Moulding shops with injection moulding machines of 450 to 750 tons need a take-out robot. It reaches into the open mould from above, takes the moulding, carries it out to the side and sets it down. We make such equipment and sell it through dealers, who install and repair it with ordinary tools and stocked spares. We expect to build 120 a year.

The robot stands on a riser on the fixed platen, with four M20 bolts at 560 mm across the machine by 140 mm along it. Two 16 mm pins, 560 mm apart, lie on the bolts' centre line. The mould's centre is under the middle of this pattern. The platen's mould face is 218 mm from the centre line. Tools have a flange to ISO 9409-1-80-6-M8, and signals follow EUROMAP 67.

It works three shifts in warm halls with dust and oil mist. The mould must never close on the arm, and the arm must not drop when power or air fails. Supplies are 200 V three-phase and air at 0.48 MPa.

We have welding, machining, sheet-metal, painting and assembly shops, and regular suppliers of castings, mouldings, profiles, forgings, turned parts, drives and electronics.

| Target | Value |
|---|---|
| Payload on the flange | 15 kg |
| Travel across the machine | 2,200 mm |
| Tool face from the platen's face | 170 to 1,100 mm |
| Tool height from the riser's face | +200 to -1,300 mm |
| Tool speed across / along / vertical | at least 1.4 / 1.7 / 2.8 m/s |
| Tool swing, facing the mould to facing down | 90 degrees, 44 N m |
| Repeatability at the tool | ±0.5 mm |
| Motor power in all | at most 2.75 kW |
| Space, length × depth × height above riser | 3,500 × 2,300 × 1,950 mm |
| Mass | at most 850 kg |
| Works cost | at most €20,000 |

# The design

**What the mould asks**

Three straight axes and one swing cover the task. The worst static case is the arm fully out at the far end of the beam with 15 kg on it. The worst dynamic case is a runaway axis meeting its stop at full speed. I estimate the moving masses, with payload, at 343 kg across the machine and 128 kg along it. For the vertical axis they are 33 kg in a first arm stage and another 33 kg in a second stage with its load.

**Dropping 1,500 mm under 1,950 mm**

A one-piece arm must still be in its guide at the bottom. With the guide's top 945 mm above the riser, its upper end would rise to 945 + 1,500 = 2,445 mm. So the arm telescopes in two stages of 750 mm. A second motor for the inner stage would add mass and cost, so a belt round two pulleys on the middle stage does that job. One run is clamped to the carriage and the other to the final stage, which therefore moves twice as far. The raised robot is 1,745 mm high.

Both stages are 6063 extrusions. The middle one combines a closed cell with a channel round the 80 × 60 mm final stage.

**Reaching out without sticking out behind**

A sliding ram would carry the arm well, but when withdrawn its tail would stand 930 mm further back. The swept depth would be about 2,580 mm. Instead, a fixed frame of two 120 × 80 × 8 steel tubes reaches out from the traverse carriage, and the arm's carriage runs along it. Depth is about 2,080 mm.

With 1,256 N of arm and load about 1.2 m beyond its seat, the frame sags FL³/3EI, about 0.3 mm, for two tubes of 5.5 million mm⁴ each.

**A beam held at one end**

A post under the far end would stand where the conveyor goes, and only the riser is offered. The beam is therefore a cantilever on a welded knee at the mould end. The moving 3,365 N acts 1.87 m beyond the foot, which makes 6.3 kN m. Over 610 mm to the far bolts, that alone is 5.2 kN in each; the beam's own weight and the twist below come on top.

The arm also twists the beam with 1,256 N × 1.3 m = 1.6 kN m. A closed 280 × 150 × 10 box has a torsion constant of 70 million mm⁴. Slit open, it would have 0.27 million. A 16 mm wall would be stiffer still, but adds about 110 kg and could break the mass limit.

**Straight rails on welded tubes**

Welding bends tubes by more than a profile rail tolerates. Flat bars are welded on, then milled with a shoulder for each rail to lie against. The beam has size 35 rails, 210 mm apart. The arm's moment puts 1.6 kN m / 0.21 m / 2 = 3.8 kN on each front block. With the frame and dead weight I estimate 7 kN, against a rating of 60 kN. The frame has size 25 rails.

**Three belts clamped at both ends**

Racks need lubricant above mouldings. A belt loop driven from the beam's end would be twice as long. I clamp each belt at both ends and let the motor travel along it; on the arm, the belt moves past the motor. Idlers wrap the belt round the pulley. All three axes share one reducer frame size, one pin and one idler bearing, which serves the cost aim and the dealers' spares.

- Across: 1 kW, 8:1, 32 teeth of 8 mm. Speed is 256 mm × 6.25 rev/s = 1.6 m/s. Peak force is 9.5 × 8 × 0.95 / 0.0407 = 1,770 N, or 5.2 m/s².
- Along: 750 W, 5:1, 24 teeth. Speed is 192 mm × 10 rev/s = 1.9 m/s. Peak force is 1,120 N, or 8.7 m/s².
- Vertical: 1 kW, 8:1, 20 teeth of 12.7 mm. The middle stage moves at 1.59 m/s and the tool at 3.2 m/s. Rated force is 600 N and peak 1,790 N.

**Carrying the arm's weight**

At the middle stage the arm weighs (33 + 2 × 33) × 9.81 = 971 N, 1.6 times the rated force. A larger motor would exceed 2.75 kW. An air cylinder of 40 mm bore with a 12 mm rod lifts 1,144 mm² × 0.46 MPa = 526 N and leaves the motor 445 N. If air fails, a switch stops the robot. The motor's 8 N m spring brake then holds 8 × 8 / 0.0404 = 1,580 N, more than the whole weight.

**Turning the tool**

A fourth servo would break the power limit and cost more. A 50 mm air cylinder with 110 mm stroke pushes a 77.8 mm crank, so the cylinder's ends set the 90 degrees. The lever is 55 mm at both ends of the swing. The full piston side gives 942 N × 0.055 = 52 N m for lifting. The rod side gives 846 × 0.055 = 46.5 N m for lowering; a 100 mm stroke, with its lever of 50 mm, would give only 42. The longer cylinder's upper flow control stands in a notch in the final stage's lower end.

**Stopping at the ends**

A limit switch acts 4 mm past each stroke, ahead of any stop. The traverse brings ½ × 343 × 1.6² = 439 J to a 450 J urethane buffer. The crosswise axis brings 236 J to 450 J at the tip, or to two buffers of 145 J at the rear. That pair has 54 J left for the rotor and the drive's push, which are still to be worked out. The vertical axis has 208 J of motion and about 56 J of weight and peak drive push over 25 mm, against a 340 J shock absorber.

**Control gear that rides along**

A cabinet as long as this 944 mm control box, set at the beam's end, would make the robot over 4 m long. One on the floor would send every motor cable through the beam's chain. The amplifiers therefore ride on the traverse carriage, and that chain holds only three cables and two air tubes. Two more chains serve the frame and the arm. Mains switch, contactors and safety relay sit in a fixed box behind the knee.

"Mould area free" passes through two force-guided relays in series. Only the arm-up switch or a switch for the zone outside the machine can feed them. The arm-up switch stands on a post beside the column and sees a steel cam on the final stage's cable duct, within 20 mm of the top. On the middle stage it would miss a final stage dropped by a broken doubling belt.

**Made 120 times a year**

This volume pays for extrusion dies and vacuum-forming tools, but not for casting or injection tools. The beam, knee and frame are laser-cut and sawn S235, welded, then machined. Drive plates are milled and the crosswise carriage is laser-cut, all from 6061 plate, which is light where it travels. Covers and boxes are folded sheet. The control box has two shells of 3 mm flame-retardant ABS, with 3 degrees of draft and 10 mm corners so that they leave the tool.

**Assembly and service**

Beam and knee are welded, machined and painted, then take rails, carriage and traverse drive. The crosswise frame follows, dowelled and bolted. Next come the arm's carriage, the two stages, the drives and the wrist, then chains, control gear and covers. The doubling belt is clamped to the final stage on the bench. Its ends meet at the carriage, where a screw tensions it. Bearings in idlers and reducers are sealed. The control box shells come off after a few screws.

**Check**

- Payload 15 kg: met in drive force; at the wrist, only with gentler acceleration, as worked out below.
- Travel: met, 2,200 mm; the inner end is 2 mm from the mould's centre.
- Tool face 170 to 1,100 mm from the platen: met at the flange with the arm raised; the quick changer bolted to it stands 35 mm further out. At the inner end the wrist cylinder reaches about 7 mm behind the platen's face, so the arm may be lowered only further out. That corner is missed and stays open: the cylinder must move forward, or the buyer be asked whether the lowered arm needs it.
- Tool height +200 to -1,300 mm: met, with the flange's centre at 200 mm when raised and 2 × 750 mm lower when down.
- Speeds: met at 1.6, 1.9 and 3.2 m/s by gearing. Motor heating over a full shift is to be tested.
- Swing: met for the 90 degrees, and for lifting with 52 N m. Lowering isn't shown: 46.5 N m is 6% above the 44, before seal friction and pressure drop. These have to be worked out, and the bore enlarged if they take more.
- Repeatability: to be tested. The middle stage's two blocks are only 102 mm apart, and the lowered tool is 2,146 mm below them, so any give shows 21 times larger. If they give more than 0.5 / 21 = 0.024 mm, they must be set further apart.
- Power: met, 1 + 0.75 + 1 = 2.75 kW, with nothing to spare.
- Space: met, at 3,166 mm over the control box at both ends of travel, about 2,080 mm deep and 1,745 mm high.
- Mass: met. The nominal figure is 710 kg. My sum of the pieces is nearer 756 kg; weighing will settle it.
- Arm held without power or air: met for the arm by the brake, missed for the tool, which slowly swings down without air. A broken belt would still let the arm drop, which is missed too.
- Mould interlock and EUROMAP 67: provided, to be tested on a machine.
- Riser: the foot's bolt and pin holes match its pattern. Both pin holes are round, so their position tolerance has to be settled with the riser's.
- Three shifts in heat, dust and oil mist: not shown. Bearings are sealed and fans filtered, but the front shell's vents are open and need filter mats. The box's temperature with these mats and the welds' fatigue life must be calculated before release.
- Works cost: not costed, so €20,000 isn't shown; all pieces have to be priced before release. Shared drive parts, the air wrist and formed shells serve it.

Two more limits need watching. A sure stop from a runaway at full speed is missed on the traverse: its buffer has only 2% in hand, and the motor's spinning rotor can use that up, so it relies on the limit switch having cut the drive, at one end only 3 mm ahead of the buffer, and is to be tested. At the wrist, 15 kg may sit 44 / (15 × 9.81) = 0.30 m from the pivot at rest, but only 0.11 m when the arm accelerates upward at its full 16 m/s². With the tool facing the mould, that is just 0.03 m beyond the quick changer's face. So the controller is given each tool's loaded mass m and its distance r from the pivot, and limits the arm's acceleration to 44 / (m × r) - 9.81. For 15 kg at 0.20 m that is 4.9 m/s².

**What is to be done next**

None of this is in the model that follows. All three items hold up its release.

1. A spring-closed clamp on each arm stage's rail must hold it whenever the robot is stopped, even with a broken belt. Room on the rails and an air line to the middle stage have to be worked out. The clamps add moving weight, to be worked into the vertical drive's sums.
2. The traverse needs stronger buffers, sized for the 439 J plus the rotor's energy and the drive's push. Longer ones may cost beam length.
3. Pilot-operated check valves on the wrist cylinder must keep the tool up without air, fed by a valve that vents their lines at rest. Their room between the cheeks and their lines have to be worked out. How long they hold is to be tested.

design.py (build123d, millimetres) builds the pieces and their assembly, and ends with product, the parts list, where each made piece names the folder of its shop programs. Its other words: bodies: what moves as one, the first standing still; joins: how the copies of a body hold; joints: a tree, each at 0 in the pose drawn; loops: pins that close a linkage; couples: gears, screws, belts and cables; cables: drawn only; order: each copy with the way it comes from, and how far; show: about six seconds of the product at work; stands: false if it is held, hung or bolted down; mounted: what a wall, door or bench holds; slings: cloth or cord fast to two bodies; edge: stands at a table's edge; carries: the load of its use; yearly: how many are made in a year; spec: the ratings, loads, sizes and flows of such a product; drives: what moves each axis; tools: tool points with their payload; tolerances: datums, sizes and fits that matter, by piece. Part 1 of 5:

FILE: design.py
"""Three-axis servo take-out robot for injection moulding machines, with a telescopic arm and an air wrist.

x runs along the beam from its mould end, y = 0 is the beam's middle, z = 0 the knee's foot. What rides on the
traverse carriage is measured in x from that carriage's middle. Pieces that are used once are drawn about the origin
of their link, those that are used in several places about their own seat.
"""

import contextlib
import math

from build123d import *


# ---- strokes, and where the axes stand
LENGTH, HEIGHT = 3110, 1745
TRAVERSE_STROKE, TRAVERSE_START, TRAVERSE_AT = 2200, 458, 1370
CROSSWISE_STROKE, NEAREST_TOOL_Y = 930, -388  # the tool mount comes to 170 from the mould face
STAGE_STROKE = 750  # each of the two stages: 1500 at the tool
WRIST_SWING, WRIST_AT = 90, 55  # from upright to flat

# ---- screws
PITCH = {3: 0.5, 4: 0.7, 5: 0.8, 6: 1, 8: 1.25, 10: 1.5, 12: 1.75, 24: 1.5, 25: 1.5}
CLEAR = {3: 3.4, 4: 4.5, 5: 5.5, 6: 6.6, 8: 9, 10: 11, 12: 13.5}
CAP_HEAD = {3: (5.5, 2.5), 4: (7, 3), 5: (8.5, 4), 6: (10, 5), 8: (13, 6), 10: (16, 8), 12: (18, 10)}  # across, key
BUTTON_HEAD = {4: (7.6, 2.2, 2.5), 5: (9.5, 2.75, 3), 6: (10.5, 3.3, 4), 8: (14, 4.4, 5)}  # across, high, key
NUT = {5: (8, 4.7), 6: (10, 5.2), 10: (16, 5), 12: (18, 10.8), 25: (30, 8)}  # across flats, high; M10 and M25 are thin
LOCK_RING = {5: (7.5, 6.2), 6: (9.4, 7)}  # of a nylon-insert nut: across, high over all
CLINCH = {3: (4.2, 6.3, 1.5), 4: (5.4, 7.9, 2), 6: (8.7, 11, 4)}  # self-clinching nuts: hole, across, high
RIVET_NUT = (6, 9, 1, 10)  # M4: hole, head across and high, body long
WASHER, EARTH_STUD, RING_THICK = (8.4, 16, 1.6), (5, 12), 0.8
PLATE, SHEET, LEAD_IN = 20, 1.5, 0.5
DRESSED = 0.3  # the edge break of pieces too large to tumble, which are dressed by hand with a flap wheel before they are coated
PRESS, SMALL_PRESS, BEARING_PRESS = 0.03, 0.015, 0.02  # what the seat of a pin or bush, of a 6 mm pin, and of a ball bearing (M7) is under size
DOWELS, SLIP = (6, 8, 10, 16), 0.02  # a dowel is pressed into one piece, and its hole in the other is this much over size
DIAMOND_PIN, DIAMOND_SHANK, DIAMOND_HEAD = (8, 20), 12, (7.99, 1.5, 5)  # its head: over the two lands (g6), a land's width, over the relieved sides


def grid(first, second):
    return [(a, b) for a in first for b in second]


def about(middle, half):
    return middle - half, middle + half


def row(span, pitch):
    """Even steps, centred in the span."""
    count = int((span[1] - span[0] - 20) // pitch) + 1
    return [sum(span) / 2 + (k - (count - 1) / 2) * pitch for k in range(count)]


# ---- profile rails and blocks of sizes 35 (long and low), 30 and 25 (ISO 12090)
GUIDE = {
    35: dict(wide=34, high=29, pitch=80, screw=8, sink=12, top=48, gap=7.5, block=(138, 106, 70), holes=(72, 50), deep=12, kN=60.2),
    30: dict(wide=28, high=26, pitch=80, screw=8, sink=12, top=45, gap=6, block=(97, 70, 60), holes=(40, 40), deep=10, kN=38.7),
    25: dict(wide=23, high=22, pitch=60, screw=6, sink=9, top=40, gap=5.5, block=(84, 58, 48), holes=(35, 35), deep=8, kN=26.5),
}
# The rails of beam and frame lie against the shoulder of a welded-on strip, which is milled after welding
STRIP = {35: dict(bar=(45, 12), seat=6, shoulder=(8, 4)), 25: dict(bar=(35, 10), seat=4.5, shoulder=(7, 3))}
STRIP_END = 5  # past the frame's rail
BEAM_STRIP, BEAM_STRIP_GAP = 1438, 2  # two lengths lie end to end under each of the beam's rails
ARM_SEAT, SEAT_PLAY = 1.5, 0.4  # the arm's rails and blocks lie against one wall of a milled seat: its depth, and the room at the other wall


def block_holes(size, middles):
    along, across = GUIDE[size]["holes"]
    return [p for a, b in middles for p in grid(about(a, along / 2), about(b, across / 2))]


# ---- belts: pitch, pitch line to land and to back, tooth depth, tooth width at root and tip; the length that an anchor
# grips (seven teeth) and its cover's screws; the least idler that the belt's back may run on
BELT_8M = dict(pitch=8, land=0.7, back=1.5, tooth=3.4, root=5, tip=3, double=False, grip=56, screws=(60, 92), idler=100)
BELT_H = dict(pitch=12.7, land=0.7, back=3, tooth=2.3, root=6, tip=4.4, double=True, grip=89, screws=(58, 92, 126), idler=80)
BELT_WIDE, COLUMN_BELT_WIDE, TELESCOPE_BELT_WIDE = 50, 60, 30
BELT_LIFT = 15  # pitch line above the face that carries the anchors
ANCHOR_TAIL, ANCHOR_RIM, ANCHOR_COVER, TOOTHED_COVER = 48, 12, 8, 9
ANCHOR_SLOTS, ANCHOR_TRAVEL = grid([22], (-14, 14)), 8  # the travel is to each side
TOP_ANCHOR_BOLTS, TOP_ANCHOR_SINK = grid((67, 118), (-14, 14)), 7.5  # under the belt
TOOTH_PLAY, GROOVE_R = 0.2, 2.2
JACK_HIGH, JACK_GAP, JACK_THREAD = 7, 14, 30  # the tensioning screw
END_BLOCK, END_BLOCK_SCREWS = (16, 32, 24), grid([0], (-9, 9))

# ---- end stops. Past each end of a stroke comes the limit switch, then a gap, then a buffer that takes the axis at full speed.
LIMIT_PAST = 4
STOP, STOP_R, STOP_SCREWS, STOP_BUFFER_Z = (60, 64, 94), 2, grid((-19, 19), (-19, 19)), 62
REAR_STOP, REAR_STOP_SCREWS, REAR_BUFFER_Z = (55, 55, 78), grid([0], (-17, 17)), 59
BUFFER, REAR_BUFFER = (63, 63, 10, 12), (40, 50, 8, 14)  # across, long; size and length of the stud
BUFFER_PLATE, BUFFER_PLATE_SPAN, BUFFER_PLATE_SCREWS, BUFFER_RISE = 12, (-26, 36), grid((-20, 20), [0]), 4.5  # about a carriage's edge
ABSORBER, ABSORBER_STROKE, ABSORBER_ROD, ABSORBER_BUTTON, ABSORBER_GAP = (25, 100), 25, 8, (17, 8), 6  # M25 x 1.5

# ---- drive head, the same on all three axes: z = 0 is the plate's face, the belt runs above it
IDLER_LONG, IDLER_GAP, IDLER_BORE, IDLER_EDGE = 64, 3, 36, 1
IDLER_BEARING = (20, 42, 12)  # 6004
PIN_D, PIN_SEAT, PIN_HEAD, PIN_THREAD = 19.99, 12, (25, 3), (10, 20)
PIN_LONG = PIN_SEAT - LEAD_IN + IDLER_GAP + IDLER_LONG  # it stops short of the seat's floor, so that its screw clamps the inner rings
BELT_Z = IDLER_GAP + IDLER_LONG / 2
PILOT_D, REDUCER_D, REDUCER_LONG, REDUCER_SCREWS = 50, 90, 80, grid((-27, 27), (-27, 27))
SHAFT_D, SHAFT_SHOULDER, SHAFT_END, KEY = 22, 1, 68, (50, 6, 6)  # key DIN 6885 A
PULLEY_FACE, PULLEY_FLANGE = 64, 2
MOTOR_SHAFT, PLUG_LONG = (19, 35), 48
BELT_SQUEEZE = 0.1  # the belt's tension presses its back on the idlers
IDLER_OFF, COLUMN_IDLER_OFF = (belt["back"] + belt["idler"] / 2 - BELT_SQUEEZE for belt in (BELT_8M, BELT_H))
IDLER_SPREAD = 63

# ---- beam and knee
BEAM_X, BEAM_HALF, BEAM_Z, BEAM_WALL, BEAM_R = (24, LENGTH - 24), 140, (336, 486), 10, 18
KNEE_HALF, KNEE_WALL, KNEE_X, KNEE_STEP, KNEE_NOSE = 110, 12, (130, 790), 98, (2550, 265)
KNEE_INNER, KNEE_RIBS_X, KNEE_INSET, BELLY = KNEE_HALF - KNEE_WALL, (220, 688), 8, 8
BELLY_START = 920  # a spanner reaches the rear bolts of the foot from under it
KNEE_SLOPE = math.degrees(math.atan2(KNEE_NOSE[1] - KNEE_STEP, KNEE_NOSE[0] - KNEE_X[1]))
FOOT, FOOT_HOLE, FOOT_HOLES = 24.5, 22, grid((180, 740), (-70, 70))  # for the M20 bolts of the moulding machine's riser, on EUROMAP 18 pitches
FOOT_DOWELS = grid((180, 740), [0])  # for the riser's two pins of 16
CAP_R, CAP_RETURN, CAP_SCREW_AT, CAP_PLAY = 20, 46, 36, (1.5, 2.5)  # a cap hangs on the top of its tube; play to each side and below
BEAM_CAP, FRAME_CAP = (218, 68), (208, 55)  # the cheeks' length above and below
BEAM_CAP_SCREWS = (-60, 60)
BEAM_RAIL_X, BEAM_RAIL_Y, BEAM_RAIL_Z = (125, LENGTH - 125), (-105, 105), BEAM_Z[1] + STRIP[35]["seat"]
BEAM_RAIL_HOLES = grid(row(BEAM_RAIL_X, GUIDE[35]["pitch"]), BEAM_RAIL_Y)
BEAM_STOP_X, BEAM_STOP_Y = 84, -97
BEAM_BELT_Y, BEAM_BELT_TEETH = -30, 339
CARRIAGE_SWITCH, ZONE_SWITCH, SWITCH_HOLE = (126, 58), (-126, 37), 12.5
DOG_PAST = END_BLOCK[1] / 2 + LIMIT_PAST
BEAM_DOGS = grid([TRAVERSE_START + run + CARRIAGE_SWITCH[0] for run in (-DOG_PAST, TRAVERSE_STROKE + DOG_PAST)], [CARRIAGE_SWITCH[1]])
ZONE_CAM_X, ZONE_CAM = (1760, 2600), (20, 10)  # under the zone switch while the arm is outside the moulding machine
ZONE_CAM_SCREWS = grid(row(ZONE_CAM_X, 390), [ZONE_SWITCH[1]])
TRAY_X, TRAY_Y, TRAY_Z, TRAY_WALL, TRAY_BACK, TRAY_LIP = (1650, 2960), (BEAM_HALF, 285), 340, 3, 392, 366
TRAY_SCREWS, TRAY_RIBS_X, TRAY_RIB = grid(row(TRAY_X, 250), [378]), (2050, 2450), (40, 140, 8)
SUPPLY_X, SUPPLY_Y, SUPPLY_Z, SUPPLY_WALL, LID_RIM, LID_PLAY = (660, 1280), (135, 312), (60, 330), 2, 26, 2
SUPPLY_SCREWS, LID_SCREW_Y = grid((718, 1222), (190, 300)), 299
LID_END_SCREWS, LID_TOP_SCREWS = grid([LID_SCREW_Y], (110, 280)), grid((940, 1230), [LID_SCREW_Y])  # the lid lies on these two sides, and has its play on the others
INLET_GLANDS, OUTLET_GLANDS, GLAND_HOLE = grid((740, 800, 860), [235]), grid([225], (165, 215, 265)), 25.5
BOX_EARTH_AT, LID_EARTH_AT = (700, 110), (730, 240)
STANDOFF = (17, 12, 18)  # M8: across flats, stud, depth of its thread
MAIN_SWITCH_AT, MAIN_SWITCH, MAIN_HANDLE, MAIN_SHAFT, MAIN_SCREWS = (225, 105), (58, 50), (64, 6, 38, 26), 12, grid((-24, 24), (-24, 24))
INTERLOCK_BOARD, INTERLOCK_AT, INTERLOCK_HOLES = (190, 80, 1.6), (1030, 108), [*grid((-90, 90), (-35, 35)), (-10.5, -35)]
INTERLOCK_NUTS = [(INTERLOCK_AT[0] + x, INTERLOCK_AT[1] - y) for x, y in INTERLOCK_HOLES]
INTERLOCK_PLUGS = {"machine": (-62, -33), "pendant": (-22, -33), "safety": (0, -33), "signals": (52, -33)}
CLIPS, CLIP = grid((700, 1040, 1380), [392]), (40, 15, 2.5, 32)  # bore, width, band with its lining, screw to middle
AIR_UNIT_AT, REGULATOR_AT, AIR_BODIES, AIR_EARS = (200, 190), (530, 235), (60, 42), (-45, 45)

# ---- traverse carriage and crosswise frame
CARRIAGE_Z = (BEAM_RAIL_Z + GUIDE[35]["top"], BEAM_RAIL_Z + GUIDE[35]["top"] + PLATE)
CARRIAGE_HALF, CARRIAGE_TONGUE, CARRIAGE_NOTCH = (290, 150), (-120, 230, 270), (256, -62)  # the notches are for the buffers
CARRIAGE_BLOCKS_X, CHAIN_SEAT = (-180, 180), 10
CARRIAGE_BLOCKS = grid(CARRIAGE_BLOCKS_X, BEAM_RAIL_Y)
MEMBER_X, MEMBER_Y, MEMBER_Z, MEMBER_WALL, MEMBER_R = (175, 255), (-1688, 110), (575, 695), 8, 12
MEMBER_MIDDLE, FRAME_TIP = sum(MEMBER_X) / 2, -1712
PAD_HALF, PAD_SCREWS, PAD_DOWEL, FRAME_DOWEL = (74, 110), grid((-57, 57), (-46, 98)), (57, 26), (16, 30)
TIE, TIP_TIE_Z, REAR_TIE_Y, REAR_TIE_Z = 12, (582, 688), -130, (590, 750)
FRAME_RAIL_Y, FRAME_RAIL_Z = (-1580, -150), MEMBER_Z[1] + STRIP[25]["seat"]
FRAME_RAIL_HOLES = row(FRAME_RAIL_Y, GUIDE[25]["pitch"])
FRAME_STOP_Y, TIP_STOP = -82, (-1644, 650)
FRAME_BELT_START, FRAME_BELT_TEETH = -1675, 177
SHELF_X, SHELF_Y, SHELF = (185, 385), (-1645, -160), 3
SHELF_SCREWS = grid([MEMBER_MIDDLE], row(SHELF_Y, 240))
SADDLE_AT, SADDLE, SADDLE_SCREWS = (320, -280), (88, 32, 20, 2), grid((-55, 55), [0])  # room for the cables, width, band
DRIVE_EARS, DRIVE_DOWELS = (grid(about(0, half), [BEAM_BELT_Y + BELT_Z + PLATE / 2]) for half in (121, 101))
DRIVE_EAR_HIGH, DOWEL_POSITION = 25, 0.03  # the jigs hold the two pins' holes within this zone, which the diamond pin takes up

# ---- control box
BOX_HALF, BOX_SEAM, BOX_GAP, BOX_DEEP, BOX_Z = 472, 158, 1, 210, (594, 980)
BOX_SHOULDER = ((BOX_HALF, 886), (428, 922), (398, BOX_Z[1]))
BOX_WALL, BOX_DRAFT, BOX_R, BOX_STEP, BOX_STEP_Z, BOX_STEP_HALF = 3, 3, 10, 10, (778, 800), 420
BOX_NOTCH, BOX_NOTCH_HIGH = ((-BOX_HALF - 12, -365), (190, 265)), 18  # in the rear shell's underside, at the mould end
BOX_MOUTH = (335, 772), (375, 675)  # half widths and heights of the opening for the frame
WELL_HALF, WELL_HIGH, WELL_R, WELL_DEEP = 389, 34, 4, {-1: 196, 1: 152}
VENT_D, VENT_PITCH, VENT_TILT, ROOF_VENTS_X = 6, 12, 50, (-190, 190)
SHOULDER_VENT, ROOF_VENT = (grid(row(about(0, half), VENT_PITCH), row((-24, 104), VENT_PITCH)) for half in (42, 48))
BOX_WINDOW, BOX_HATCH, HATCH_RIM = ((125, 250), (640, 720)), ((-294, -211), (656, 704)), 20
HATCH_SCREWS = grid((BOX_HATCH[0][0] - 13, BOX_HATCH[0][1] + 13), [sum(BOX_HATCH[1]) / 2])
CATCH, CATCH_Z, CATCH_SCREWS = (82, 70, 8), 685, grid((-24, 24), [0])
SHELL_PINS, SHELL_PIN_HOLE = grid((-24, 24), [12]), 6.5  # in the top post: each shell hangs on one while its screws are out
POST_HEAD, POST_STEM, POST_WIDE, POST_SCREWS = (70, 10), (12, 64), 40, grid((-10, 10), [-52])
FLOOR_HALF, FLOOR_Y, FLOOR_Z = 370, (116, 300), (CARRIAGE_Z[1] + 35, CARRIAGE_Z[1] + 41)
FLOOR_POSTS, FLOOR_SLOT = [(-260, 135), (260, 135), (-100, 250), (190, 135)], ((60, 135), (198, 262))
PANEL_EARTH_AT = (-10, 860)
PANEL, PANEL_HALF, PANEL_TOP, PANEL_FLANGE = 4, 434, 965, 192
PANEL_SCREWS, PANEL_WAYS, PANEL_WAY_D = grid((-330, -150, 160, 330), [180]), [(0, 776), (300, 680), (185, 776), (-110, 660)], 60
# The tray shuts the 200 V gear in, between panel and front shell
GEAR_TRAY, GEAR_TRAY_HALF, GEAR_TRAY_FRONT, GEAR_TRAY_Z, GEAR_TRAY_LIPS = 2, 376, -35, 718, (800, 742)
GEAR_TRAY_SCREWS, GEAR_TRAY_WAY = grid((-355, -170, -70, 70, 140, 295), [732]), (330, 45)
RECEIVER_AT, RECEIVER, RECEIVER_OFF, RECEIVER_SCREWS = (126, 880), (160, 300), 90, grid((-96, 96), (-30, 30))
FANS, FAN, FAN_SCREWS = grid((-330, 330), [845]), (80, 25), grid((-35.75, 35.75), (-35.75, 35.75))
GRILLE, GRILLE_SLOT, GUARD = grid(row(about(0, 40), 10), [0]), 7, 6  # keeps fingers and dust out of a fan
BOARD, BOARD_AT, BOARD_HOLES, BOARD_LIFT = (160, 100, 1.6), (-150, 850), grid((-75, 75), (-45, 45)), 11
HEADER_HIGH = 9
CONTROL_PLUGS = {"controller": (58, -38), "signals": (27, -38), "brake": (0, -38), "low air": (-13, -38), "limit": (-28, -38), "zone": (-46, -38), "junction": (-70, 0),
                 "left fan": (62, 40), "right fan": (48, 40), "valves": (24, 40), "vacuum": (-6, 40), "supply": (-52, 38)}
JUNCTION_PLUGS = {"box": (4, -18), "vertical": (-34, -8), "crosswise": (-34, 8), "arm up": (36, 0), "wrist": (-14, 18), "tool": (14, 18)}
# bought control gear: place, then width, height and depth; each hangs by two M4 screws
EAR, EAR_THICK = 14, 4
FRONT_GEAR = {"Servo amplifier": (grid((-250, -165, -80), [850]), (70, 135, 150)), "Braking resistor": ([(255, 850)], (40, 135, 30)),
              "Power supply": ([(95, 850)], (97, 129, 40)), "Terminal block": ([(185, 880)], (50, 50, 72))}
REAR_GEAR = {"Motion controller": ([(-260, 690)], (120, 100, 60)), "Valve manifold": ([(370, 750)], (60, 70, 110)), "Vacuum generator": ([(225, 688)], (60, 80, 150))}
SUPPLY_GEAR = {"Breaker": ([(770, 220)], (75, 130, 68)), "Line filter": ([(880, 220)], (70, 140, 60)),
               "Contactor": (grid((980, 1050), [220]), (45, 80, 85)), "Safety relay": ([(1125, 230)], (45, 100, 115)),
               "Earth bar": ([(690, 220)], (24, 60, 40))}

# ---- the arm's column: middle stage and final stage
COLUMN_X, COLUMN_Y, COLUMN_Z = (-110, 50), (-450, -286), (510, 1726)
COLUMN_FRONT, COLUMN_REAR, COLUMN_WEB, COLUMN_CHEEK, COLUMN_CHEEK_END, COLUMN_REAR_END = 8, 13, 10, 6, -400, 40
CELL_WALL, CELL_FRONT = 6, 22  # the front wall takes the threads of anchors, striker and axles
COLUMN_INNER = COLUMN_X[1] - COLUMN_CHEEK  # half the width of the room for the final stage
COLUMN_RIB, COLUMN_RAIL_Y, COLUMN_RAIL_Z = (10, 36), -318, (690, COLUMN_Z[1])
COLUMN_RAIL_X = COLUMN_X[0] - COLUMN_RIB[0]
COLUMN_RAIL_HOLES = grid([COLUMN_RAIL_Y], row(COLUMN_RAIL_Z, GUIDE[30]["pitch"]))
COLUMN_BLOCKS, INNER_BLOCKS = grid([COLUMN_RAIL_Y], (795, 897)), grid([0], (555, 745))
COLUMN_WINDOWS, COLUMN_WINDOW_D, COLUMN_REAR_HOLES = grid([0], (555, 800)), 24, grid([18], (1470, 1590))  # in the rear wall
COLUMN_BELT_X, COLUMN_BELT_START, COLUMN_BELT_TEETH = -70, 520, 91
COLUMN_FOOT, COLUMN_FOOT_Y, COLUMN_FOOT_SCREWS = 10, (-466, -428), grid((-96, -58), [-439])  # for the belt's tensioning screw
# Two cams on the middle stage: each meets the limit switch past its end of the stroke
SWITCH_LANE, ARM_UP_Z, LIMIT_Z, CAM, CAM_Y = -362, 846, 890, (3, 60), (-372, -338)
CAMS_Z, CAM_SCREWS = (LIMIT_Z - LIMIT_PAST - CAM[1] / 2, LIMIT_Z + STAGE_STROKE + LIMIT_PAST + CAM[1] / 2), grid([-344], (-20, 20))
# One shock absorber stands in the crosswise carriage, under the column's striker; the other in the balancer's lug, under the carriage
DOWN_STOP, UP_STOP = (-135, -446), (-134, -366)
COLUMN_STRIKER_X, COLUMN_STRIKER_Y, COLUMN_STRIKER_Z = (-150, COLUMN_X[0]), (-458, -429), (1562, 1632)
COLUMN_STRIKER_SCREWS, COLUMN_STRIKER_DOWEL = grid([-440], (1575, 1619)), (-440, 1597)
COLUMN_CAP_X, COLUMN_CAP_Y, COLUMN_CAP_Z = (-150, COLUMN_X[1] + SHEET), (-482, -432, -405), (1645, COLUMN_Z[1] + SHEET)
COLUMN_CAP_NOTCH, COLUMN_CAP_SCREWS = ((-116, -24), 1668), grid([-425], (1662, 1708))
TELESCOPE_TEETH, TELESCOPE_Y, TELESCOPE_Z, TELESCOPE_WINDOW = 22, -436, (558, 1630), 72
TELESCOPE_R, TELESCOPE_PULLEY_WIDE = TELESCOPE_TEETH * BELT_8M["pitch"] / 2 / math.pi, 38
TELESCOPE_BEARING = (12, 28, 8)  # 6001
CLAMP, CLAMP_SCREWS = (50, 48, 9), grid((-19.5, 19.5), (-12, 12))
CARRIAGE_CLAMPS_Z, STAGE_CLAMPS_Z = (703, 788), (1464, 1520)
FINAL_HALF, FINAL_Y, FINAL_Z, FINAL_WALLS = 40, (-396, -336), (435, 1590), (6, 9)
FINAL_RAIL_Y, FINAL_RAIL_Z = FINAL_Y[1] - ARM_SEAT, (480, FINAL_Z[1])
FINAL_RAIL_HOLES = grid([0], row(FINAL_RAIL_Z, GUIDE[25]["pitch"]))
DUCT, DUCT_WALL, DUCT_Z = 50, 2, (505, 1440)
DUCT_SCREWS = grid([sum(FINAL_Y) / 2], (560, 970, 1380))
# The arm-up switch stands on a post beside the column. Its cam is on the final stage's duct, and stands out past the arm's chain.
STAGE_CAM_X, STAGE_CAM, STAGE_CAM_SEAT = (FINAL_HALF + DUCT + RIVET_NUT[2], 108), (44, 40), 4.5
STAGE_CAM_SCREWS = grid(about(sum(FINAL_Y) / 2, 15), [ARM_UP_Z])
SWITCH_POST_X, SWITCH_POST_HALF, SWITCH_POST_TOP = (118, 132), 20, 862
SWITCH_POST_SCREWS = grid([sum(SWITCH_POST_X) / 2], about(sum(FINAL_Y) / 2, 12))
BALANCER_AT, BALANCER_D, BALANCER_BORE, BALANCER_ROD, BALANCER_PORT_Z = (-136, -402), 48, 40, 12, 778
BALANCER_STROKE, BALANCER_ENDS, BALANCER_PISTON = 820, (30, 25), 20
BALANCER_LONG = BALANCER_STROKE + BALANCER_PISTON + sum(BALANCER_ENDS)
LUG_X, LUG_Y, LUG_Z = (-154, COLUMN_X[0]), (-426, -337), (586, 630)
LUG_SCREWS, LUG_DOWELS = grid((-417, -346), (596, 620)), grid([-387], (596, 620))

# ---- crosswise carriage
SLIDE_Z = (FRAME_RAIL_Z + GUIDE[25]["top"], FRAME_RAIL_Z + GUIDE[25]["top"] + PLATE)
SLIDE_Y, SLIDE_NOSE = (-550, -230), -643
SLIDE_BLOCKS = grid((-MEMBER_MIDDLE, MEMBER_MIDDLE), (-500, -310))
SLIDE_SWITCH = (-162, -246)
DRIVE_Y, DRIVE_BLOCK, DRIVE_BLOCK_SCREWS, DRIVE_BLOCK_DOWELS = -546, 50, [(0, -612), (72, -484), (120, -546)], [(40, -616), (124, -514)]
UPRIGHT, UPRIGHT_CHANNEL, UPRIGHT_SINK = 25, 3, 11  # the channel's front wall lines up the arm's two blocks
UPRIGHT_SEAT = COLUMN_RAIL_X - GUIDE[30]["top"]
UPRIGHT_X, UPRIGHT_Y, UPRIGHT_TOP = (UPRIGHT_SEAT + UPRIGHT_CHANNEL - UPRIGHT, UPRIGHT_SEAT + UPRIGHT_CHANNEL), (-548, -262), 945
UPRIGHT_SCREWS, UPRIGHT_DOWELS = grid([sum(UPRIGHT_X) / 2], (-533, -465, -368, -274)), grid([sum(UPRIGHT_X) / 2], (-500, -435))
GUSSET_Y, GUSSET_TOE, GUSSET_TOP = (-432, -416), -252, 925
GUSSET_SIDE_SCREWS, GUSSET_FOOT_SCREWS = grid([sum(GUSSET_Y) / 2], (815, 870)), grid((-238, -208), [sum(GUSSET_Y) / 2])
LIFT_PLATE_SCREWS, LIFT_PLATE_DOWELS = (grid([COLUMN_BELT_X - BELT_Z - PLATE / 2], places) for places in ((-630, -590), (-610, -570)))
LIFT_PLATE_WAY = (-598, 900)
STRIKER_X, STRIKER_Y, STRIKER_LOW, STRIKER_BOLT_Z = (-145, -81), (-655, -558), 618, 715
BRACKET_Y, BRACKET_SCREWS = -498, grid((-10, 10), [-490])
TENSIONER_Y, TENSIONER_JACK, TENSIONER_GUIDES, TENSIONER_GUIDE_HOLE = -487, (0, -477), grid((-11, 11), [-477]), 8.1
COVER_HALF, COVER_Y, COVER_Z, COVER_R, COVER_MOUTH = 147, (-660, -552), (724, 1123), 35, (-648, 845, 1100)
COVER_SCREWS = grid((-610, -575), [sum(SLIDE_Z) / 2])
JUNCTION_X, JUNCTION_Y, JUNCTION_Z = (215, 415), (-480, -325), (695, 874)
JUNCTION_SCREWS, JUNCTION_SLOT = grid((-455, -350), [sum(SLIDE_Z) / 2]), ((294, 370), (-408, -345))
JUNCTION_BOARD, JUNCTION_BOARD_AT, JUNCTION_BOARD_HOLES = (90, 56, 1.6), (355, -440), grid((-40, 40), (-23, 23))

# ---- cable chains: section, link pitch, and the places of their ends and bends
CHAIN_WIDE, CHAIN_HIGH, CHAIN_WALL, CHAIN_LINK, CHAIN_END, CHAIN_SCREWS = 74, 34, 1.5, 45, 45, (-15, 15)
BEAM_CHAIN = dict(across=228, fixed=1750, moving=150, bend=2280)
FRAME_CHAIN = dict(across=335, fixed=-860, moving=-425, bend=-1055)
ARM_CHAIN = dict(across=-370, fixed=815, moving=1485, fixed_side=255, moving_side=70)
CHAIN_POST, CHAIN_POST_TOP, CHAIN_BLOCK = (14, 70), 865, (50, 60)
CHAIN_POST_SCREWS = grid([ARM_CHAIN["fixed_side"] - CHAIN_POST[0] / 2], about(ARM_CHAIN["across"], 22))
CHAIN_BLOCK_SCREWS = grid([ARM_CHAIN["across"]], about(ARM_CHAIN["moving"] + CHAIN_END / 2, 18))

# ---- wrist
PIVOT, PIVOT_D, PIVOT_HEAD, WRIST_BEARING = (-385, 200), 14.99, (22, 3), (15, 32, 9)  # 6002
CHEEK, CHEEK_NOSE, CHEEK_TOP, CHEEK_LOBE, CHEEK_WAY = 10, 25, 478, 18, (-368, 362)
PIVOT_LONG, PIVOT_THREAD = 2 * (FINAL_HALF + CHEEK) - LEAD_IN, (8, 18)
CHEEK_BOLTS, CHEEK_DOWELS = grid((-380, -355), (445, 469)), grid([-366], (445, 469))
WRIST_FRONT_Y, WRIST_FRONT_Z = (PIVOT[0] - CHEEK_NOSE, -398), (262, 433)
WRIST_FRONT_SCREWS = grid([sum(WRIST_FRONT_Y) / 2], (285, 415))
# Compact cylinder ISO 21287, bore 50, on a rear trunnion flange MT6, with a rod end ISO 12240-4 M10
CYLINDER_BORE, CYLINDER_STROKE, CYLINDER_SQUARE, CYLINDER_BODY, CYLINDER_PORT, CYLINDER_HEAD, PISTON = 50, 110, 65.5, 155, 8.2, 16, 15
CYLINDER_ROD, ROD_OUT, ROD_THREAD = 16, 8, (10, 16)
TRUNNION_D, TRUNNION_FLANGE, BUSH = 16, (75, 64, 24), (20, 24, 2)
ROD_END, ROD_END_BALL, ROD_END_STUD, ROD_END_OUT = (28, 10.5), (19, 14), (48, 29), 33
CYLINDER_Z = (-TRUNNION_FLANGE[2] / 2 - CYLINDER_BODY, -TRUNNION_FLANGE[2] / 2)
CYLINDER_TILT, CRANK_PIN, CRANK_SLOT = 8.5, (10, 70), 22
CRANK_ANGLE = 180 - WRIST_SWING / 2 - CYLINDER_TILT
CRANK = CYLINDER_STROKE / 2 / math.sin(math.radians(WRIST_SWING / 2))  # so the cylinder's two ends are the wrist's stops
SHORTEST_REACH = ROD_END_OUT + ROD_OUT - CYLINDER_Z[0]
TRUNNION = tuple((Pos(0, *PIVOT) * Rot(-CYLINDER_TILT, 0, 0) * Pos(0, CRANK * math.cos(math.radians(WRIST_SWING / 2)), SHORTEST_REACH + CYLINDER_STROKE / 2)).position)[1:]
FLIP_HALF, FLIP_SHOULDER, FLIP_FACE, FLIP_SCREWS, FLIP_DOWELS = 38, 35, 38, grid((-27, 27), (-20, 20)), grid((-15, 15), [0])
# Tool flange ISO 9409-1-80-6-M8
TOOL_PLATE, TOOL_CIRCLE, TOOL_PILOT, CHANGER = (100, 12), 80, (50, 6), (150, 35)
TOOL_SCREWS, TOOL_PIN = [tuple(p.position)[:2] for p in PolarLocations(TOOL_CIRCLE / 2, 6).local_locations], (0, TOOL_CIRCLE / 2)

# ---- the crosswise stroke, and the dogs at its ends
INNERMOST = NEAREST_TOOL_Y - (PIVOT[0] - FLIP_FACE - TOOL_PLATE[1])
CROSSWISE_RANGE = [INNERMOST - CROSSWISE_STROKE, INNERMOST]
FRAME_DOGS = grid([SLIDE_SWITCH[1] + run + side * DOG_PAST for run, side in zip(CROSSWISE_RANGE, (-1, 1))], [672])


# ================================================================ features
AXIS = {"X": Vector(1, 0, 0), "Y": Vector(0, 1, 0), "Z": Vector(0, 0, 1)}
CUT, BELOW, ABOVE = Mode.SUBTRACT, (Align.CENTER, Align.CENTER, Align.MAX), (Align.CENTER, Align.CENTER, Align.MIN)


def way(name):
    return AXIS[name[1]] * (1 if name[0] == "+" else -1)


def point(axis, level, a, b):
    return {"X": (level, a, b), "Y": (a, level, b), "Z": (a, b, level)}[axis]


def on(side, level, points, seat=Pos()):
    """Places on a face that looks toward side ("+Z", "-X", ...); the points give its other two coordinates."""
    x_dir = AXIS["Y" if side[1] == "X" else "X"]
    return [seat * Plane(point(side[1], level, *p), x_dir, way(side)).location for p in points]


def outline(axis, level, corners):
    """A sketch square to an axis; a corner's third number is its radius."""
    with BuildSketch({"X": Plane.YZ.offset(level), "Y": Plane.XZ.offset(-level), "Z": Plane.XY.offset(level)}[axis]) as sketch:
        Polygon(*[c[:2] for c in corners], align=None)
        for a, b, radius in (c for c in corners if len(c) > 2 and c[2]):
            fillet(sketch.vertices().sort_by_distance((a, b, 0))[0], radius)
    return sketch.sketch


def oblong(first, second, radius=0):
    return [(first[0], second[0], radius), (first[1], second[0], radius), (first[1], second[1], radius), (first[0], second[1], radius)]


def mirrored(half):
    return [*half, *[(-c[0], *c[1:]) for c in half[::-1]]]


def prism(axis, span, corners, mode=Mode.ADD):
    extrude(outline(axis, span[0], corners), amount=span[1] - span[0], dir=AXIS[axis], mode=mode)


def block(x, y, z, mode=Mode.ADD):
    with Locations((min(x), min(y), min(z))):
        Box(abs(x[1] - x[0]), abs(y[1] - y[0]), abs(z[1] - z[0]), align=Align.MIN, mode=mode)


def disc(d, span, mode=Mode.ADD):
    with Locations((0, 0, span[0])):
        Cylinder(d / 2, span[1] - span[0], align=ABOVE, mode=mode)


def boss(places, d, high):
    with Locations(*places):
        Cylinder(d / 2, high, align=ABOVE)


def hexagon(flats, span, mode=Mode.ADD):
    prism("Z", span, [(flats / math.sqrt(3) * math.cos(k * math.pi / 3), flats / math.sqrt(3) * math.sin(k * math.pi / 3)) for k in range(6)], mode)


def drill(places, d, deep):
    with Locations(*places):
        Cylinder(d / 2, deep, align=BELOW, mode=CUT)


def tap(places, m, deep):
    """A blind thread, with its core hole three pitches deeper."""
    drill(places, m, deep)
    drill(places, round(m - PITCH[m] + 0.04, 1), deep + 3 * PITCH[m])


def counterbore(places, m, through, sink=None):
    drill(places, CLEAR[m], through)
    drill(places, CAP_HEAD[m][0] + 1 + (m > 6), sink or m + 1)


def seat(places, d, deep):
    """A fitted bore with its lead-in."""
    drill(places, d, deep)
    with Locations(*places):
        Cone(d / 2, d / 2 + LEAD_IN, LEAD_IN, align=BELOW, mode=CUT)


def dress(part, axis, free=lambda middle: True):
    """Breaks the free edges of the faces that are square to an axis."""
    chamfer([edge for edge in part.faces().filter_by(Axis((0, 0, 0), AXIS[axis])).edges() if free(edge.center())], DRESSED)


def box_section(axis, span, first, second, wall, radius):
    prism(axis, span, oblong(first, second, radius))
    prism(axis, span, oblong((first[0] + wall, first[1] - wall), (second[0] + wall, second[1] - wall), max(radius - wall, 0)), CUT)


def fold(rise, level, spans, thick, flanges, dressed=False):
    """A folded sheet. Its base has its outer face at level; flanges, {side: (inner radius, corners)}, stand up along rise."""
    up, sign = rise[1], 1 if rise[0] == "+" else -1
    flat = {axis: list(span) for axis, span in spans.items()}
    for side, (radius, _) in flanges.items():
        flat[side[1]][side[0] == "+"] += (radius + thick) * (-1 if side[0] == "+" else 1)
    open_sides = [(axis, end) for axis, span in spans.items() for side, end in zip("-+", span) if side + axis not in flanges]
    with BuildPart() as base:
        block(*[{**flat, up: (level, level + sign * thick)}[axis] for axis in "XYZ"])
        if dressed and open_sides:
            dress(base, up, lambda middle: any(abs(middle.dot(AXIS[axis]) - end) < 1 for axis, end in open_sides))
    add(base.part)
    for side, (radius, corners) in flanges.items():
        out, along = side[1], next(axis for axis in spans if axis != side[1])
        root, edge, start = flat[out][side[0] == "+"], spans[out][side[0] == "+"], level + sign * (radius + thick)
        with BuildPart() as knuckle:
            centre = on("+" + along, flat[along][0], [[{out: root, up: start}[axis] for axis in "XYZ" if axis != along]])
            boss(centre, 2 * (radius + thick), flat[along][1] - flat[along][0])
            with Locations(*centre):
                Cylinder(radius, flat[along][1] - flat[along][0], align=ABOVE, mode=CUT)
            block(*[{along: flat[along], out: (root, edge), up: (level, start)}[axis] for axis in "XYZ"], Mode.INTERSECT)
        with BuildPart() as leg:
            prism(out, (edge - thick, edge) if side[0] == "+" else (edge, edge + thick), corners)
            block(*[{up: (start, start + sign * LENGTH)}.get(axis, (-LENGTH, LENGTH)) for axis in "XYZ"], Mode.INTERSECT)
            if dressed:
                dress(leg, out, lambda middle: abs(middle.dot(AXIS[up]) - start) > 1)
        add([knuckle.part, leg.part])


def seat_at(origin, x_dir, z_dir):
    return Plane(origin, way(x_dir), way(z_dir)).location


def spread(seats, points, high=0):
    """A piece's hole pattern, wherever that piece is seated."""
    return [place for s in seats for place in on("+Z", high, points, s)]


def shifted(middles, points):
    return [(a + u, b + v) for a, b in middles for u, v in points]


def ears(gear):
    return [(a, b + side * (size[1] + EAR) / 2) for places, size in gear.values() for a, b in places for side in (-1, 1)]


# ================================================================ seats of the pieces that recur
def anchors(start, teeth, belt):
    """The seats of a standing belt's two anchors, which face each other."""
    return [start, start * Pos(2 * ANCHOR_TAIL + teeth * belt["pitch"], 0, 0) * Rot(0, 0, 180)]


def anchor_bolts(seats, fixed=None):
    """An anchor without a tensioning screw is drawn up to the ends of its slots, where the belt can't shift it."""
    return spread([s * Pos(-ANCHOR_TRAVEL * (k == fixed), 0, 0) for k, s in enumerate(seats)], ANCHOR_SLOTS)


def jack_block(anchor):
    return anchor * Pos(-JACK_GAP - END_BLOCK[0] / 2, 0, 0)


def dogs(side, level, points, along):
    return [seat_at(point(side[1], level, *p), along, side) for p in points]


FRAME_BELT_Z = SLIDE_Z[0] - DRIVE_BLOCK - BELT_Z
BEAM_BELT_START = LENGTH / 2 - BEAM_BELT_TEETH * BELT_8M["pitch"] / 2 - ANCHOR_TAIL
BEAM_ANCHORS = anchors(Pos(BEAM_BELT_START, BEAM_BELT_Y, BEAM_Z[1]), BEAM_BELT_TEETH, BELT_8M)
FRAME_ANCHORS = anchors(seat_at((MEMBER_X[0], FRAME_BELT_START, FRAME_BELT_Z), "+Y", "-X"), FRAME_BELT_TEETH, BELT_8M)
COLUMN_ANCHORS = anchors(seat_at((COLUMN_BELT_X, COLUMN_Y[0], COLUMN_BELT_START), "+Z", "-Y"), COLUMN_BELT_TEETH, BELT_H)
BEAM_ANCHOR_BOLTS, FRAME_ANCHOR_BOLTS, COLUMN_ANCHOR_BOLTS = anchor_bolts(BEAM_ANCHORS), anchor_bolts(FRAME_ANCHORS, 0), anchor_bolts(COLUMN_ANCHORS[:1])
BEAM_END_BLOCKS = [*map(jack_block, BEAM_ANCHORS), *dogs("+Z", BEAM_Z[1], BEAM_DOGS, "+Y")]
FRAME_END_BLOCKS = dogs("+X", -MEMBER_X[0], FRAME_DOGS, "+Z")
BEAM_STOPS = [Pos(BEAM_STOP_X, BEAM_STOP_Y, BEAM_Z[1]), Pos(LENGTH - BEAM_STOP_X, BEAM_STOP_Y, BEAM_Z[1]) * Rot(0, 0, 180)]
REAR_STOPS, FRAME_STOP = dogs("+Z", MEMBER_Z[1], grid((-MEMBER_MIDDLE, MEMBER_MIDDLE), [FRAME_STOP_Y]), "-Y"), dogs("+X", -MEMBER_X[0], [TIP_STOP], "+Y")
CARRIAGE_BUFFERS = [seat_at((side * CARRIAGE_NOTCH[0], BEAM_STOP_Y, sum(CARRIAGE_Z) / 2), sign + "Y", sign + "X") for side, sign in ((-1, "-"), (1, "+"))]
SLIDE_PLATES = dogs("+Y", SLIDE_Y[1], grid(about(0, MEMBER_MIDDLE), [sum(SLIDE_Z) / 2]), "-X")
PADS = on("+Z", CARRIAGE_Z[1], grid(about(0, MEMBER_MIDDLE), [0]))
CATCHES = [seat_at((-BOX_HALF, BOX_SEAM, CATCH_Z), "+Y", "-X"), seat_at((BOX_HALF, BOX_SEAM, CATCH_Z), "+Y", "+X"), seat_at((0, BOX_SEAM, BOX_Z[1]), "+Y", "+Z")]
FLIP = Pos(0, *PIVOT) * Rot(90 + WRIST_AT, 0, 0)  # z is the normal of the tool face
CRANK_AT = (-CRANK * math.sin(math.radians(CRANK_ANGLE)), CRANK * math.cos(math.radians(CRANK_ANGLE)))
CRANK_POINT = (FLIP * Pos(0, *CRANK_AT)).position
CYLINDER_REACH = math.dist(TRUNNION, (CRANK_POINT.Y, CRANK_POINT.Z))
LONGEST_REACH = SHORTEST_REACH + CYLINDER_STROKE
CYLINDER = Pos(0, *TRUNNION) * Rot(math.degrees(math.asin((CRANK_POINT.Y - TRUNNION[0]) / CYLINDER_REACH)), 0, 0)

# Each drive: its seat (x along the standing belt, y away from it), and the wheels in the order in which the belt meets
# them, with +1 for those that touch its back. Motor: flange, length, screw pitch and size, pilot, rated and peak N m.
KILOWATT, SMALL_MOTOR = dict(flange=100, pitch=81, m=8, pilot=95, torque=(3.2, 9.5)), dict(flange=80, pitch=64, m=6, pilot=70, torque=(2.4, 7.2))
DRIVES = {
    "Traverse": dict(KILOWATT, long=130, ratio=8, teeth=32, belt=BELT_8M, wide=BELT_WIDE, pulley=1, plugs=0,
                     seat=seat_at((0, BEAM_BELT_Y + BELT_Z, BEAM_Z[1] + BELT_LIFT), "+X", "-Y"),
                     wheels=[(-IDLER_SPREAD, IDLER_OFF, 1), (0, 160, -1), (IDLER_SPREAD, IDLER_OFF, 1)]),
    "Crosswise": dict(SMALL_MOTOR, long=125, ratio=5, teeth=24, belt=BELT_8M, wide=BELT_WIDE, pulley=1, plugs=-90,
                      seat=seat_at((MEMBER_X[0] - BELT_LIFT, DRIVE_Y, FRAME_BELT_Z + BELT_Z), "-Y", "-Z"),
                      wheels=[(-IDLER_SPREAD, IDLER_OFF, 1), (0, 116, -1), (IDLER_SPREAD, IDLER_OFF, 1)]),
    "Vertical": dict(KILOWATT, long=155, ratio=8, teeth=20, belt=BELT_H, wide=COLUMN_BELT_WIDE, pulley=2, plugs=90,
                     seat=seat_at((COLUMN_BELT_X - BELT_Z, COLUMN_Y[0] - BELT_LIFT, 0), "+Z", "+X"),
                     wheels=[(722, COLUMN_IDLER_OFF, 1), (812, 140, -1), (1034, 130, -1), (820, COLUMN_IDLER_OFF, 1)]),
}


def pitch_radius(drive):
    return drive["teeth"] * drive["belt"]["pitch"] / 2 / math.pi


def idlers(drive):
    return [wheel[:2] for k, wheel in enumerate(drive["wheels"]) if k != drive["pulley"]]


def pulley_at(drive):
    return drive["wheels"][drive["pulley"]][:2]


def chain_screws(chain, end, toward):
    """Along and across the chain; toward is the way from its ends to its bend."""
    return [(chain[end] + toward * CHAIN_END / 2, chain["across"] + side) for side in CHAIN_SCREWS]


def swapped(points):
    return [(b, a) for a, b in points]


# ================================================================ beam and knee
def strip_section(size):
    """Across the rail from its middle, and up from the tube. The shoulder is on the minus side."""
    wide, low, (ledge, rise) = STRIP[size]["bar"][0], STRIP[size]["seat"], STRIP[size]["shoulder"]
    face = -GUIDE[size]["wide"] / 2
    near, far = face - ledge, face - ledge + wide
    return [(near, 0), (far, 0), (far, low), (face, low), (face, low + rise), (near, low + rise)]


def strip(size, long):
    span = about(0, long / 2)
    with BuildPart() as bar:
        prism("X", span, strip_section(size))
        drill(on("+Z", STRIP[size]["seat"], grid(row(span, GUIDE[size]["pitch"]), [0])), CLEAR[GUIDE[size]["screw"]], STRIP[size]["seat"])
    return bar.part


FRAME_STRIP = FRAME_RAIL_Y[1] - FRAME_RAIL_Y[0] + 2 * STRIP_END


def make_beam_strip():
    return strip(35, BEAM_STRIP)


def make_frame_strip():
    return strip(25, FRAME_STRIP)


def make_beam():
    with BuildPart() as beam:
        box_section("X", BEAM_X, about(0, BEAM_HALF), BEAM_Z, BEAM_WALL, BEAM_R)
        drill(spread(BEAM_STOPS, STOP_SCREWS), 10, BEAM_WALL + 2)
        drill(on("+Z", BEAM_Z[1], BEAM_RAIL_HOLES) + BEAM_ANCHOR_BOLTS, 8, BEAM_WALL + 2)
        drill(spread(BEAM_END_BLOCKS, END_BLOCK_SCREWS) + on("+Y", BEAM_HALF, TRAY_SCREWS + CLIPS), 6, BEAM_WALL)
        drill(on("+Z", BEAM_Z[1], grid((CAP_SCREW_AT, LENGTH - CAP_SCREW_AT), BEAM_CAP_SCREWS) + ZONE_CAM_SCREWS), 5, BEAM_WALL)
    return beam.part


def make_zone_cam():
    top = BEAM_Z[1] + ZONE_CAM[1]
    with BuildPart() as cam:
        block(ZONE_CAM_X, about(ZONE_SWITCH[1], ZONE_CAM[0] / 2), (BEAM_Z[1], top))
        counterbore(on("+Z", top, ZONE_CAM_SCREWS), 5, ZONE_CAM[1])
    return cam.part


def knee_side(dressed):
    with BuildPart() as side:
        prism("Y", (0, KNEE_WALL), [(KNEE_X[0], 0), (KNEE_X[1], 0), (KNEE_X[1], KNEE_STEP, 15), KNEE_NOSE, (KNEE_NOSE[0], BEAM_Z[0]), (KNEE_X[0], BEAM_Z[0])])
        if dressed:  # all but the edge that is welded to the beam
            dress(side, "Y", lambda middle: middle.Z < BEAM_Z[0] - 1)
    return side.part


def make_knee_front(dressed=True):
    return knee_side(dressed)


def make_knee_back(dressed=True):
    with BuildPart() as side:
        add(knee_side(dressed))
        drill(on("+Y", KNEE_WALL, SUPPLY_SCREWS), 8, KNEE_WALL)
        drill(on("+Y", KNEE_WALL, shifted([AIR_UNIT_AT, REGULATOR_AT], grid(AIR_EARS, [0]))), 6, KNEE_WALL)
    return side.part


def make_foot(dressed=True):
    with BuildPart() as foot:
        block(KNEE_X, about(0, KNEE_INNER), (0, FOOT))
        if dressed:
            dress(foot, "X")
        drill(on("+Z", FOOT, FOOT_HOLES), FOOT_HOLE, FOOT)
        drill(on("+Z", FOOT, FOOT_DOWELS), 16 + SLIP, FOOT)
    return foot.part


def make_knee_rib():
    with BuildPart() as rib:
        block((0, KNEE_WALL), about(0, KNEE_INNER), (FOOT, BEAM_Z[0]))
        drill(on("+X", KNEE_WALL, [(0, BEAM_Z[0] - 30)]), 14, KNEE_WALL)  # vent for welding
    return rib.part


BELLY_SEAT = Pos(KNEE_X[1], 0, KNEE_STEP + KNEE_INSET) * Rot(0, -KNEE_SLOPE, 0)
NOSE_X = KNEE_NOSE[0] - KNEE_INSET - KNEE_WALL


def make_knee_belly():
    with BuildPart() as belly:
        span = [(x - KNEE_X[1]) / math.cos(math.radians(KNEE_SLOPE)) for x in (BELLY_START, NOSE_X)]
        block((round(span[0]), int(span[1])), about(0, KNEE_INNER), (0, BELLY))
    return belly.part


def make_knee_nose():
    with BuildPart() as nose:
        block((0, KNEE_WALL), about(0, KNEE_INNER), (KNEE_NOSE[1], BEAM_Z[0]))
    return nose.part


def end_cap(half, high, cheek, screws, dressed):
    """Wraps the end of a beam that runs toward +x; z = 0 is that beam's underside."""
    half, top, low = half + CAP_PLAY[0], high + SHEET, -SHEET - CAP_PLAY[1]
    with BuildPart() as cap:
        band = (CAP_R, oblong((0, CAP_RETURN), about(0, half - SHEET)))
        side = (SHEET, [(0, low, CAP_R + SHEET), (cheek[1], low), (cheek[0], top), (0, top, CAP_R + SHEET)])
        fold("+X", 0, {"Y": about(0, half + SHEET), "Z": (low, top)}, SHEET, {"+Z": band, "-Z": band, "+Y": side, "-Y": side}, dressed)
        drill(on("+Z", top, grid([CAP_SCREW_AT], screws)), CLEAR[5], SHEET)
    return cap.part


def make_beam_cap(dressed=True):
    return end_cap(BEAM_HALF, BEAM_Z[1] - BEAM_Z[0], BEAM_CAP, BEAM_CAP_SCREWS, dressed)


def make_frame_cap(dressed=True):
    return end_cap(MEMBER_X[1], MEMBER_Z[1] - MEMBER_Z[0], FRAME_CAP, about(0, MEMBER_MIDDLE), dressed)


def stop(size, m, screws, buffer_z, buffer_size):
    with BuildPart() as part:
        prism("Z", (0, size[2]), oblong(about(0, size[0] / 2), about(0, size[1] / 2), STOP_R))
        counterbore(on("+Z", size[2], screws), m, size[2])
        tap(on("+X", size[0] / 2, [(0, buffer_z)]), buffer_size[2], buffer_size[3] + 3)
    return part.part


def make_stop_block():
    return stop(STOP, 10, STOP_SCREWS, STOP_BUFFER_Z, BUFFER)


def make_rear_stop():
    return stop(REAR_STOP, 8, REAR_STOP_SCREWS, REAR_BUFFER_Z, REAR_BUFFER)

def make_buffer_plate():
    """On a carriage's edge, it backs a buffer or meets one with its whole face."""
    with BuildPart() as plate:
        prism("Z", (0, BUFFER_PLATE), oblong(about(0, STOP[1] / 2), BUFFER_PLATE_SPAN, 4))
        counterbore(on("+Z", BUFFER_PLATE, BUFFER_PLATE_SCREWS), 6, BUFFER_PLATE)
        drill(on("+Z", BUFFER_PLATE, [(0, BUFFER_RISE)]), BUFFER[2], BUFFER_PLATE)
    return plate.part


def make_end_block():
    """Serves as the abutment of a tensioning screw and as a switch's dog."""
    with BuildPart() as end:
        prism("Z", (0, END_BLOCK[2]), oblong(about(0, END_BLOCK[0] / 2), about(0, END_BLOCK[1] / 2), 1))
        counterbore(on("+Z", END_BLOCK[2], END_BLOCK_SCREWS), 6, END_BLOCK[2])
        drill(on("+X", END_BLOCK[0] / 2, [(0, JACK_HIGH)]), CLEAR[6], END_BLOCK[0])
    return end.part


def anchor_screws(belt, wide):
    return grid(belt["screws"], about(0, (wide + ANCHOR_RIM) / 2))


def anchor_grooves(belt, wide):
    middles = [ANCHOR_TAIL + (k + 0.5) * belt["pitch"] for k in range(round(belt["grip"] / belt["pitch"]))]
    return [oblong(about(x, belt["root"] / 2 + TOOTH_PLAY), about(0, wide / 2 + 2), GROOVE_R) for x in middles]


def anchor_outline(belt, wide, start):
    return oblong((start, ANCHOR_TAIL + belt["grip"]), about(0, wide / 2 + ANCHOR_RIM), 2)


def anchor_base(belt, wide, start):
    top = BELT_LIFT - belt["land"]
    prism("Z", (0, top), anchor_outline(belt, wide, start))
    for groove in anchor_grooves(belt, wide):
        prism("Z", (top - belt["tooth"] - TOOTH_PLAY, top), groove, CUT)
    drill(on("+Z", top, anchor_screws(belt, wide)), 6, top)


def slotted_anchor(belt, wide):
    with BuildPart() as base:
        anchor_base(belt, wide, 0)
        for x, y in ANCHOR_SLOTS:
            prism("Z", (0, BELT_LIFT), oblong(about(x, ANCHOR_TRAVEL + CLEAR[8] / 2), about(y, CLEAR[8] / 2), 4), CUT)
        tap(on("-X", 0, [(0, JACK_HIGH)]), 6, JACK_THREAD)
    return base.part


def make_belt_anchor():
    return slotted_anchor(BELT_8M, BELT_WIDE)


def make_anchor_cover():
    with BuildPart() as cover:
        prism("Z", (0, ANCHOR_COVER), anchor_outline(BELT_8M, BELT_WIDE, ANCHOR_TAIL))
        drill(on("+Z", ANCHOR_COVER, anchor_screws(BELT_8M, BELT_WIDE)), CLEAR[6], ANCHOR_COVER)
    return cover.part


def make_column_anchor():
    return slotted_anchor(BELT_H, COLUMN_BELT_WIDE)


def make_top_anchor():
    top = BELT_LIFT - BELT_H["land"]
    with BuildPart() as base:
        anchor_base(BELT_H, COLUMN_BELT_WIDE, ANCHOR_TAIL - 2)
        counterbore(on("+Z", top, TOP_ANCHOR_BOLTS), 8, top, TOP_ANCHOR_SINK)
    return base.part


COVER_CHANNEL = oblong((ANCHOR_TAIL - 14, ANCHOR_TAIL + BELT_H["grip"] + 12), about(0, COLUMN_BELT_WIDE / 2 + 2), 9)


def make_column_anchor_cover():
    """Its grooves take the belt's outer teeth, and its two rims seat on the anchor."""
    web = 2 * BELT_H["land"]
    with BuildPart() as cover:
        prism("Z", (0, TOOTHED_COVER), anchor_outline(BELT_H, COLUMN_BELT_WIDE, ANCHOR_TAIL - 2))
        prism("Z", (0, web), COVER_CHANNEL, CUT)
        for groove in anchor_grooves(BELT_H, COLUMN_BELT_WIDE):
            prism("Z", (web, web + BELT_H["tooth"] + TOOTH_PLAY), groove, CUT)
        drill(on("+Z", TOOTHED_COVER, anchor_screws(BELT_H, COLUMN_BELT_WIDE)), CLEAR[6], TOOTHED_COVER)
    return cover.part


def make_chain_tray(dressed=True):
    with BuildPart() as tray:
        fold("+Z", TRAY_Z, {"X": TRAY_X, "Y": TRAY_Y}, TRAY_WALL,
             {"-Y": (TRAY_WALL, oblong(TRAY_X, (TRAY_Z, TRAY_BACK))), "+Y": (TRAY_WALL, oblong(TRAY_X, (TRAY_Z, TRAY_LIP)))}, dressed)
        drill(on("-Y", TRAY_Y[0], TRAY_SCREWS), CLEAR[6], TRAY_WALL)
        drill(on("-Z", TRAY_Z, chain_screws(BEAM_CHAIN, "fixed", 1)), CLINCH[6][0], TRAY_WALL)
    return tray.part


def make_tray_rib():
    with BuildPart() as rib:
        prism("Z", (-TRAY_RIB[2], 0), oblong(about(0, TRAY_RIB[0] / 2), about(0, TRAY_RIB[1] / 2), 3))
    return rib.part


def pan(rise, level, rim, x, z, thick, dressed):
    """Four flanges from level to rim, along y; the corners are closed to a narrow gap."""
    y, gap = sorted((level, rim)), thick + 0.3
    ends, sides = (thick, oblong(y, (z[0] + gap, z[1] - gap))), (thick, oblong((x[0] + gap, x[1] - gap), y))
    fold(rise, level, {"X": x, "Z": z}, thick, {"+X": ends, "-X": ends, "+Z": sides, "-Z": sides}, dressed)


def make_supply_box(dressed=True):
    with BuildPart() as box:
        pan("+Y", *SUPPLY_Y, SUPPLY_X, SUPPLY_Z, SUPPLY_WALL, dressed)
        drill(on("-Y", SUPPLY_Y[0], SUPPLY_SCREWS), CLEAR[8], SUPPLY_WALL)
        drill(on("-Y", SUPPLY_Y[0], ears(SUPPLY_GEAR)) + on("-X", SUPPLY_X[0], LID_END_SCREWS) + on("+Z", SUPPLY_Z[1], LID_TOP_SCREWS), CLINCH[4][0], SUPPLY_WALL)
        drill(on("-Y", SUPPLY_Y[0], INTERLOCK_NUTS), CLINCH[3][0], SUPPLY_WALL)
        drill(on("+X", SUPPLY_X[1], [MAIN_SWITCH_AT]), MAIN_SHAFT, SUPPLY_WALL)
        drill(on("+X", SUPPLY_X[1], shifted([MAIN_SWITCH_AT], MAIN_SCREWS)), CLEAR[4], SUPPLY_WALL)
        drill(on("-Y", SUPPLY_Y[0], [BOX_EARTH_AT]), EARTH_STUD[0], SUPPLY_WALL)
        drill(on("-Z", SUPPLY_Z[0], INLET_GLANDS) + on("+X", SUPPLY_X[1], OUTLET_GLANDS), GLAND_HOLE, SUPPLY_WALL)
    return box.part


LID_Y = SUPPLY_Y[1] + 2 * SHEET
LID_X, LID_Z = (SUPPLY_X[0] - SHEET, SUPPLY_X[1] + LID_PLAY + SHEET), (SUPPLY_Z[0] - LID_PLAY - SHEET, SUPPLY_Z[1] + SHEET)
LID_SCREWS = on("-X", LID_X[0], LID_END_SCREWS) + on("+Z", LID_Z[1], LID_TOP_SCREWS)


def make_supply_lid(dressed=True):
    with BuildPart() as lid:
        pan("-Y", LID_Y, LID_Y - LID_RIM, LID_X, LID_Z, SHEET, dressed)
        drill(on("+Y", LID_Y, [LID_EARTH_AT]), EARTH_STUD[0], SHEET)
        drill(LID_SCREWS, CLEAR[4], SHEET)
    return lid.part
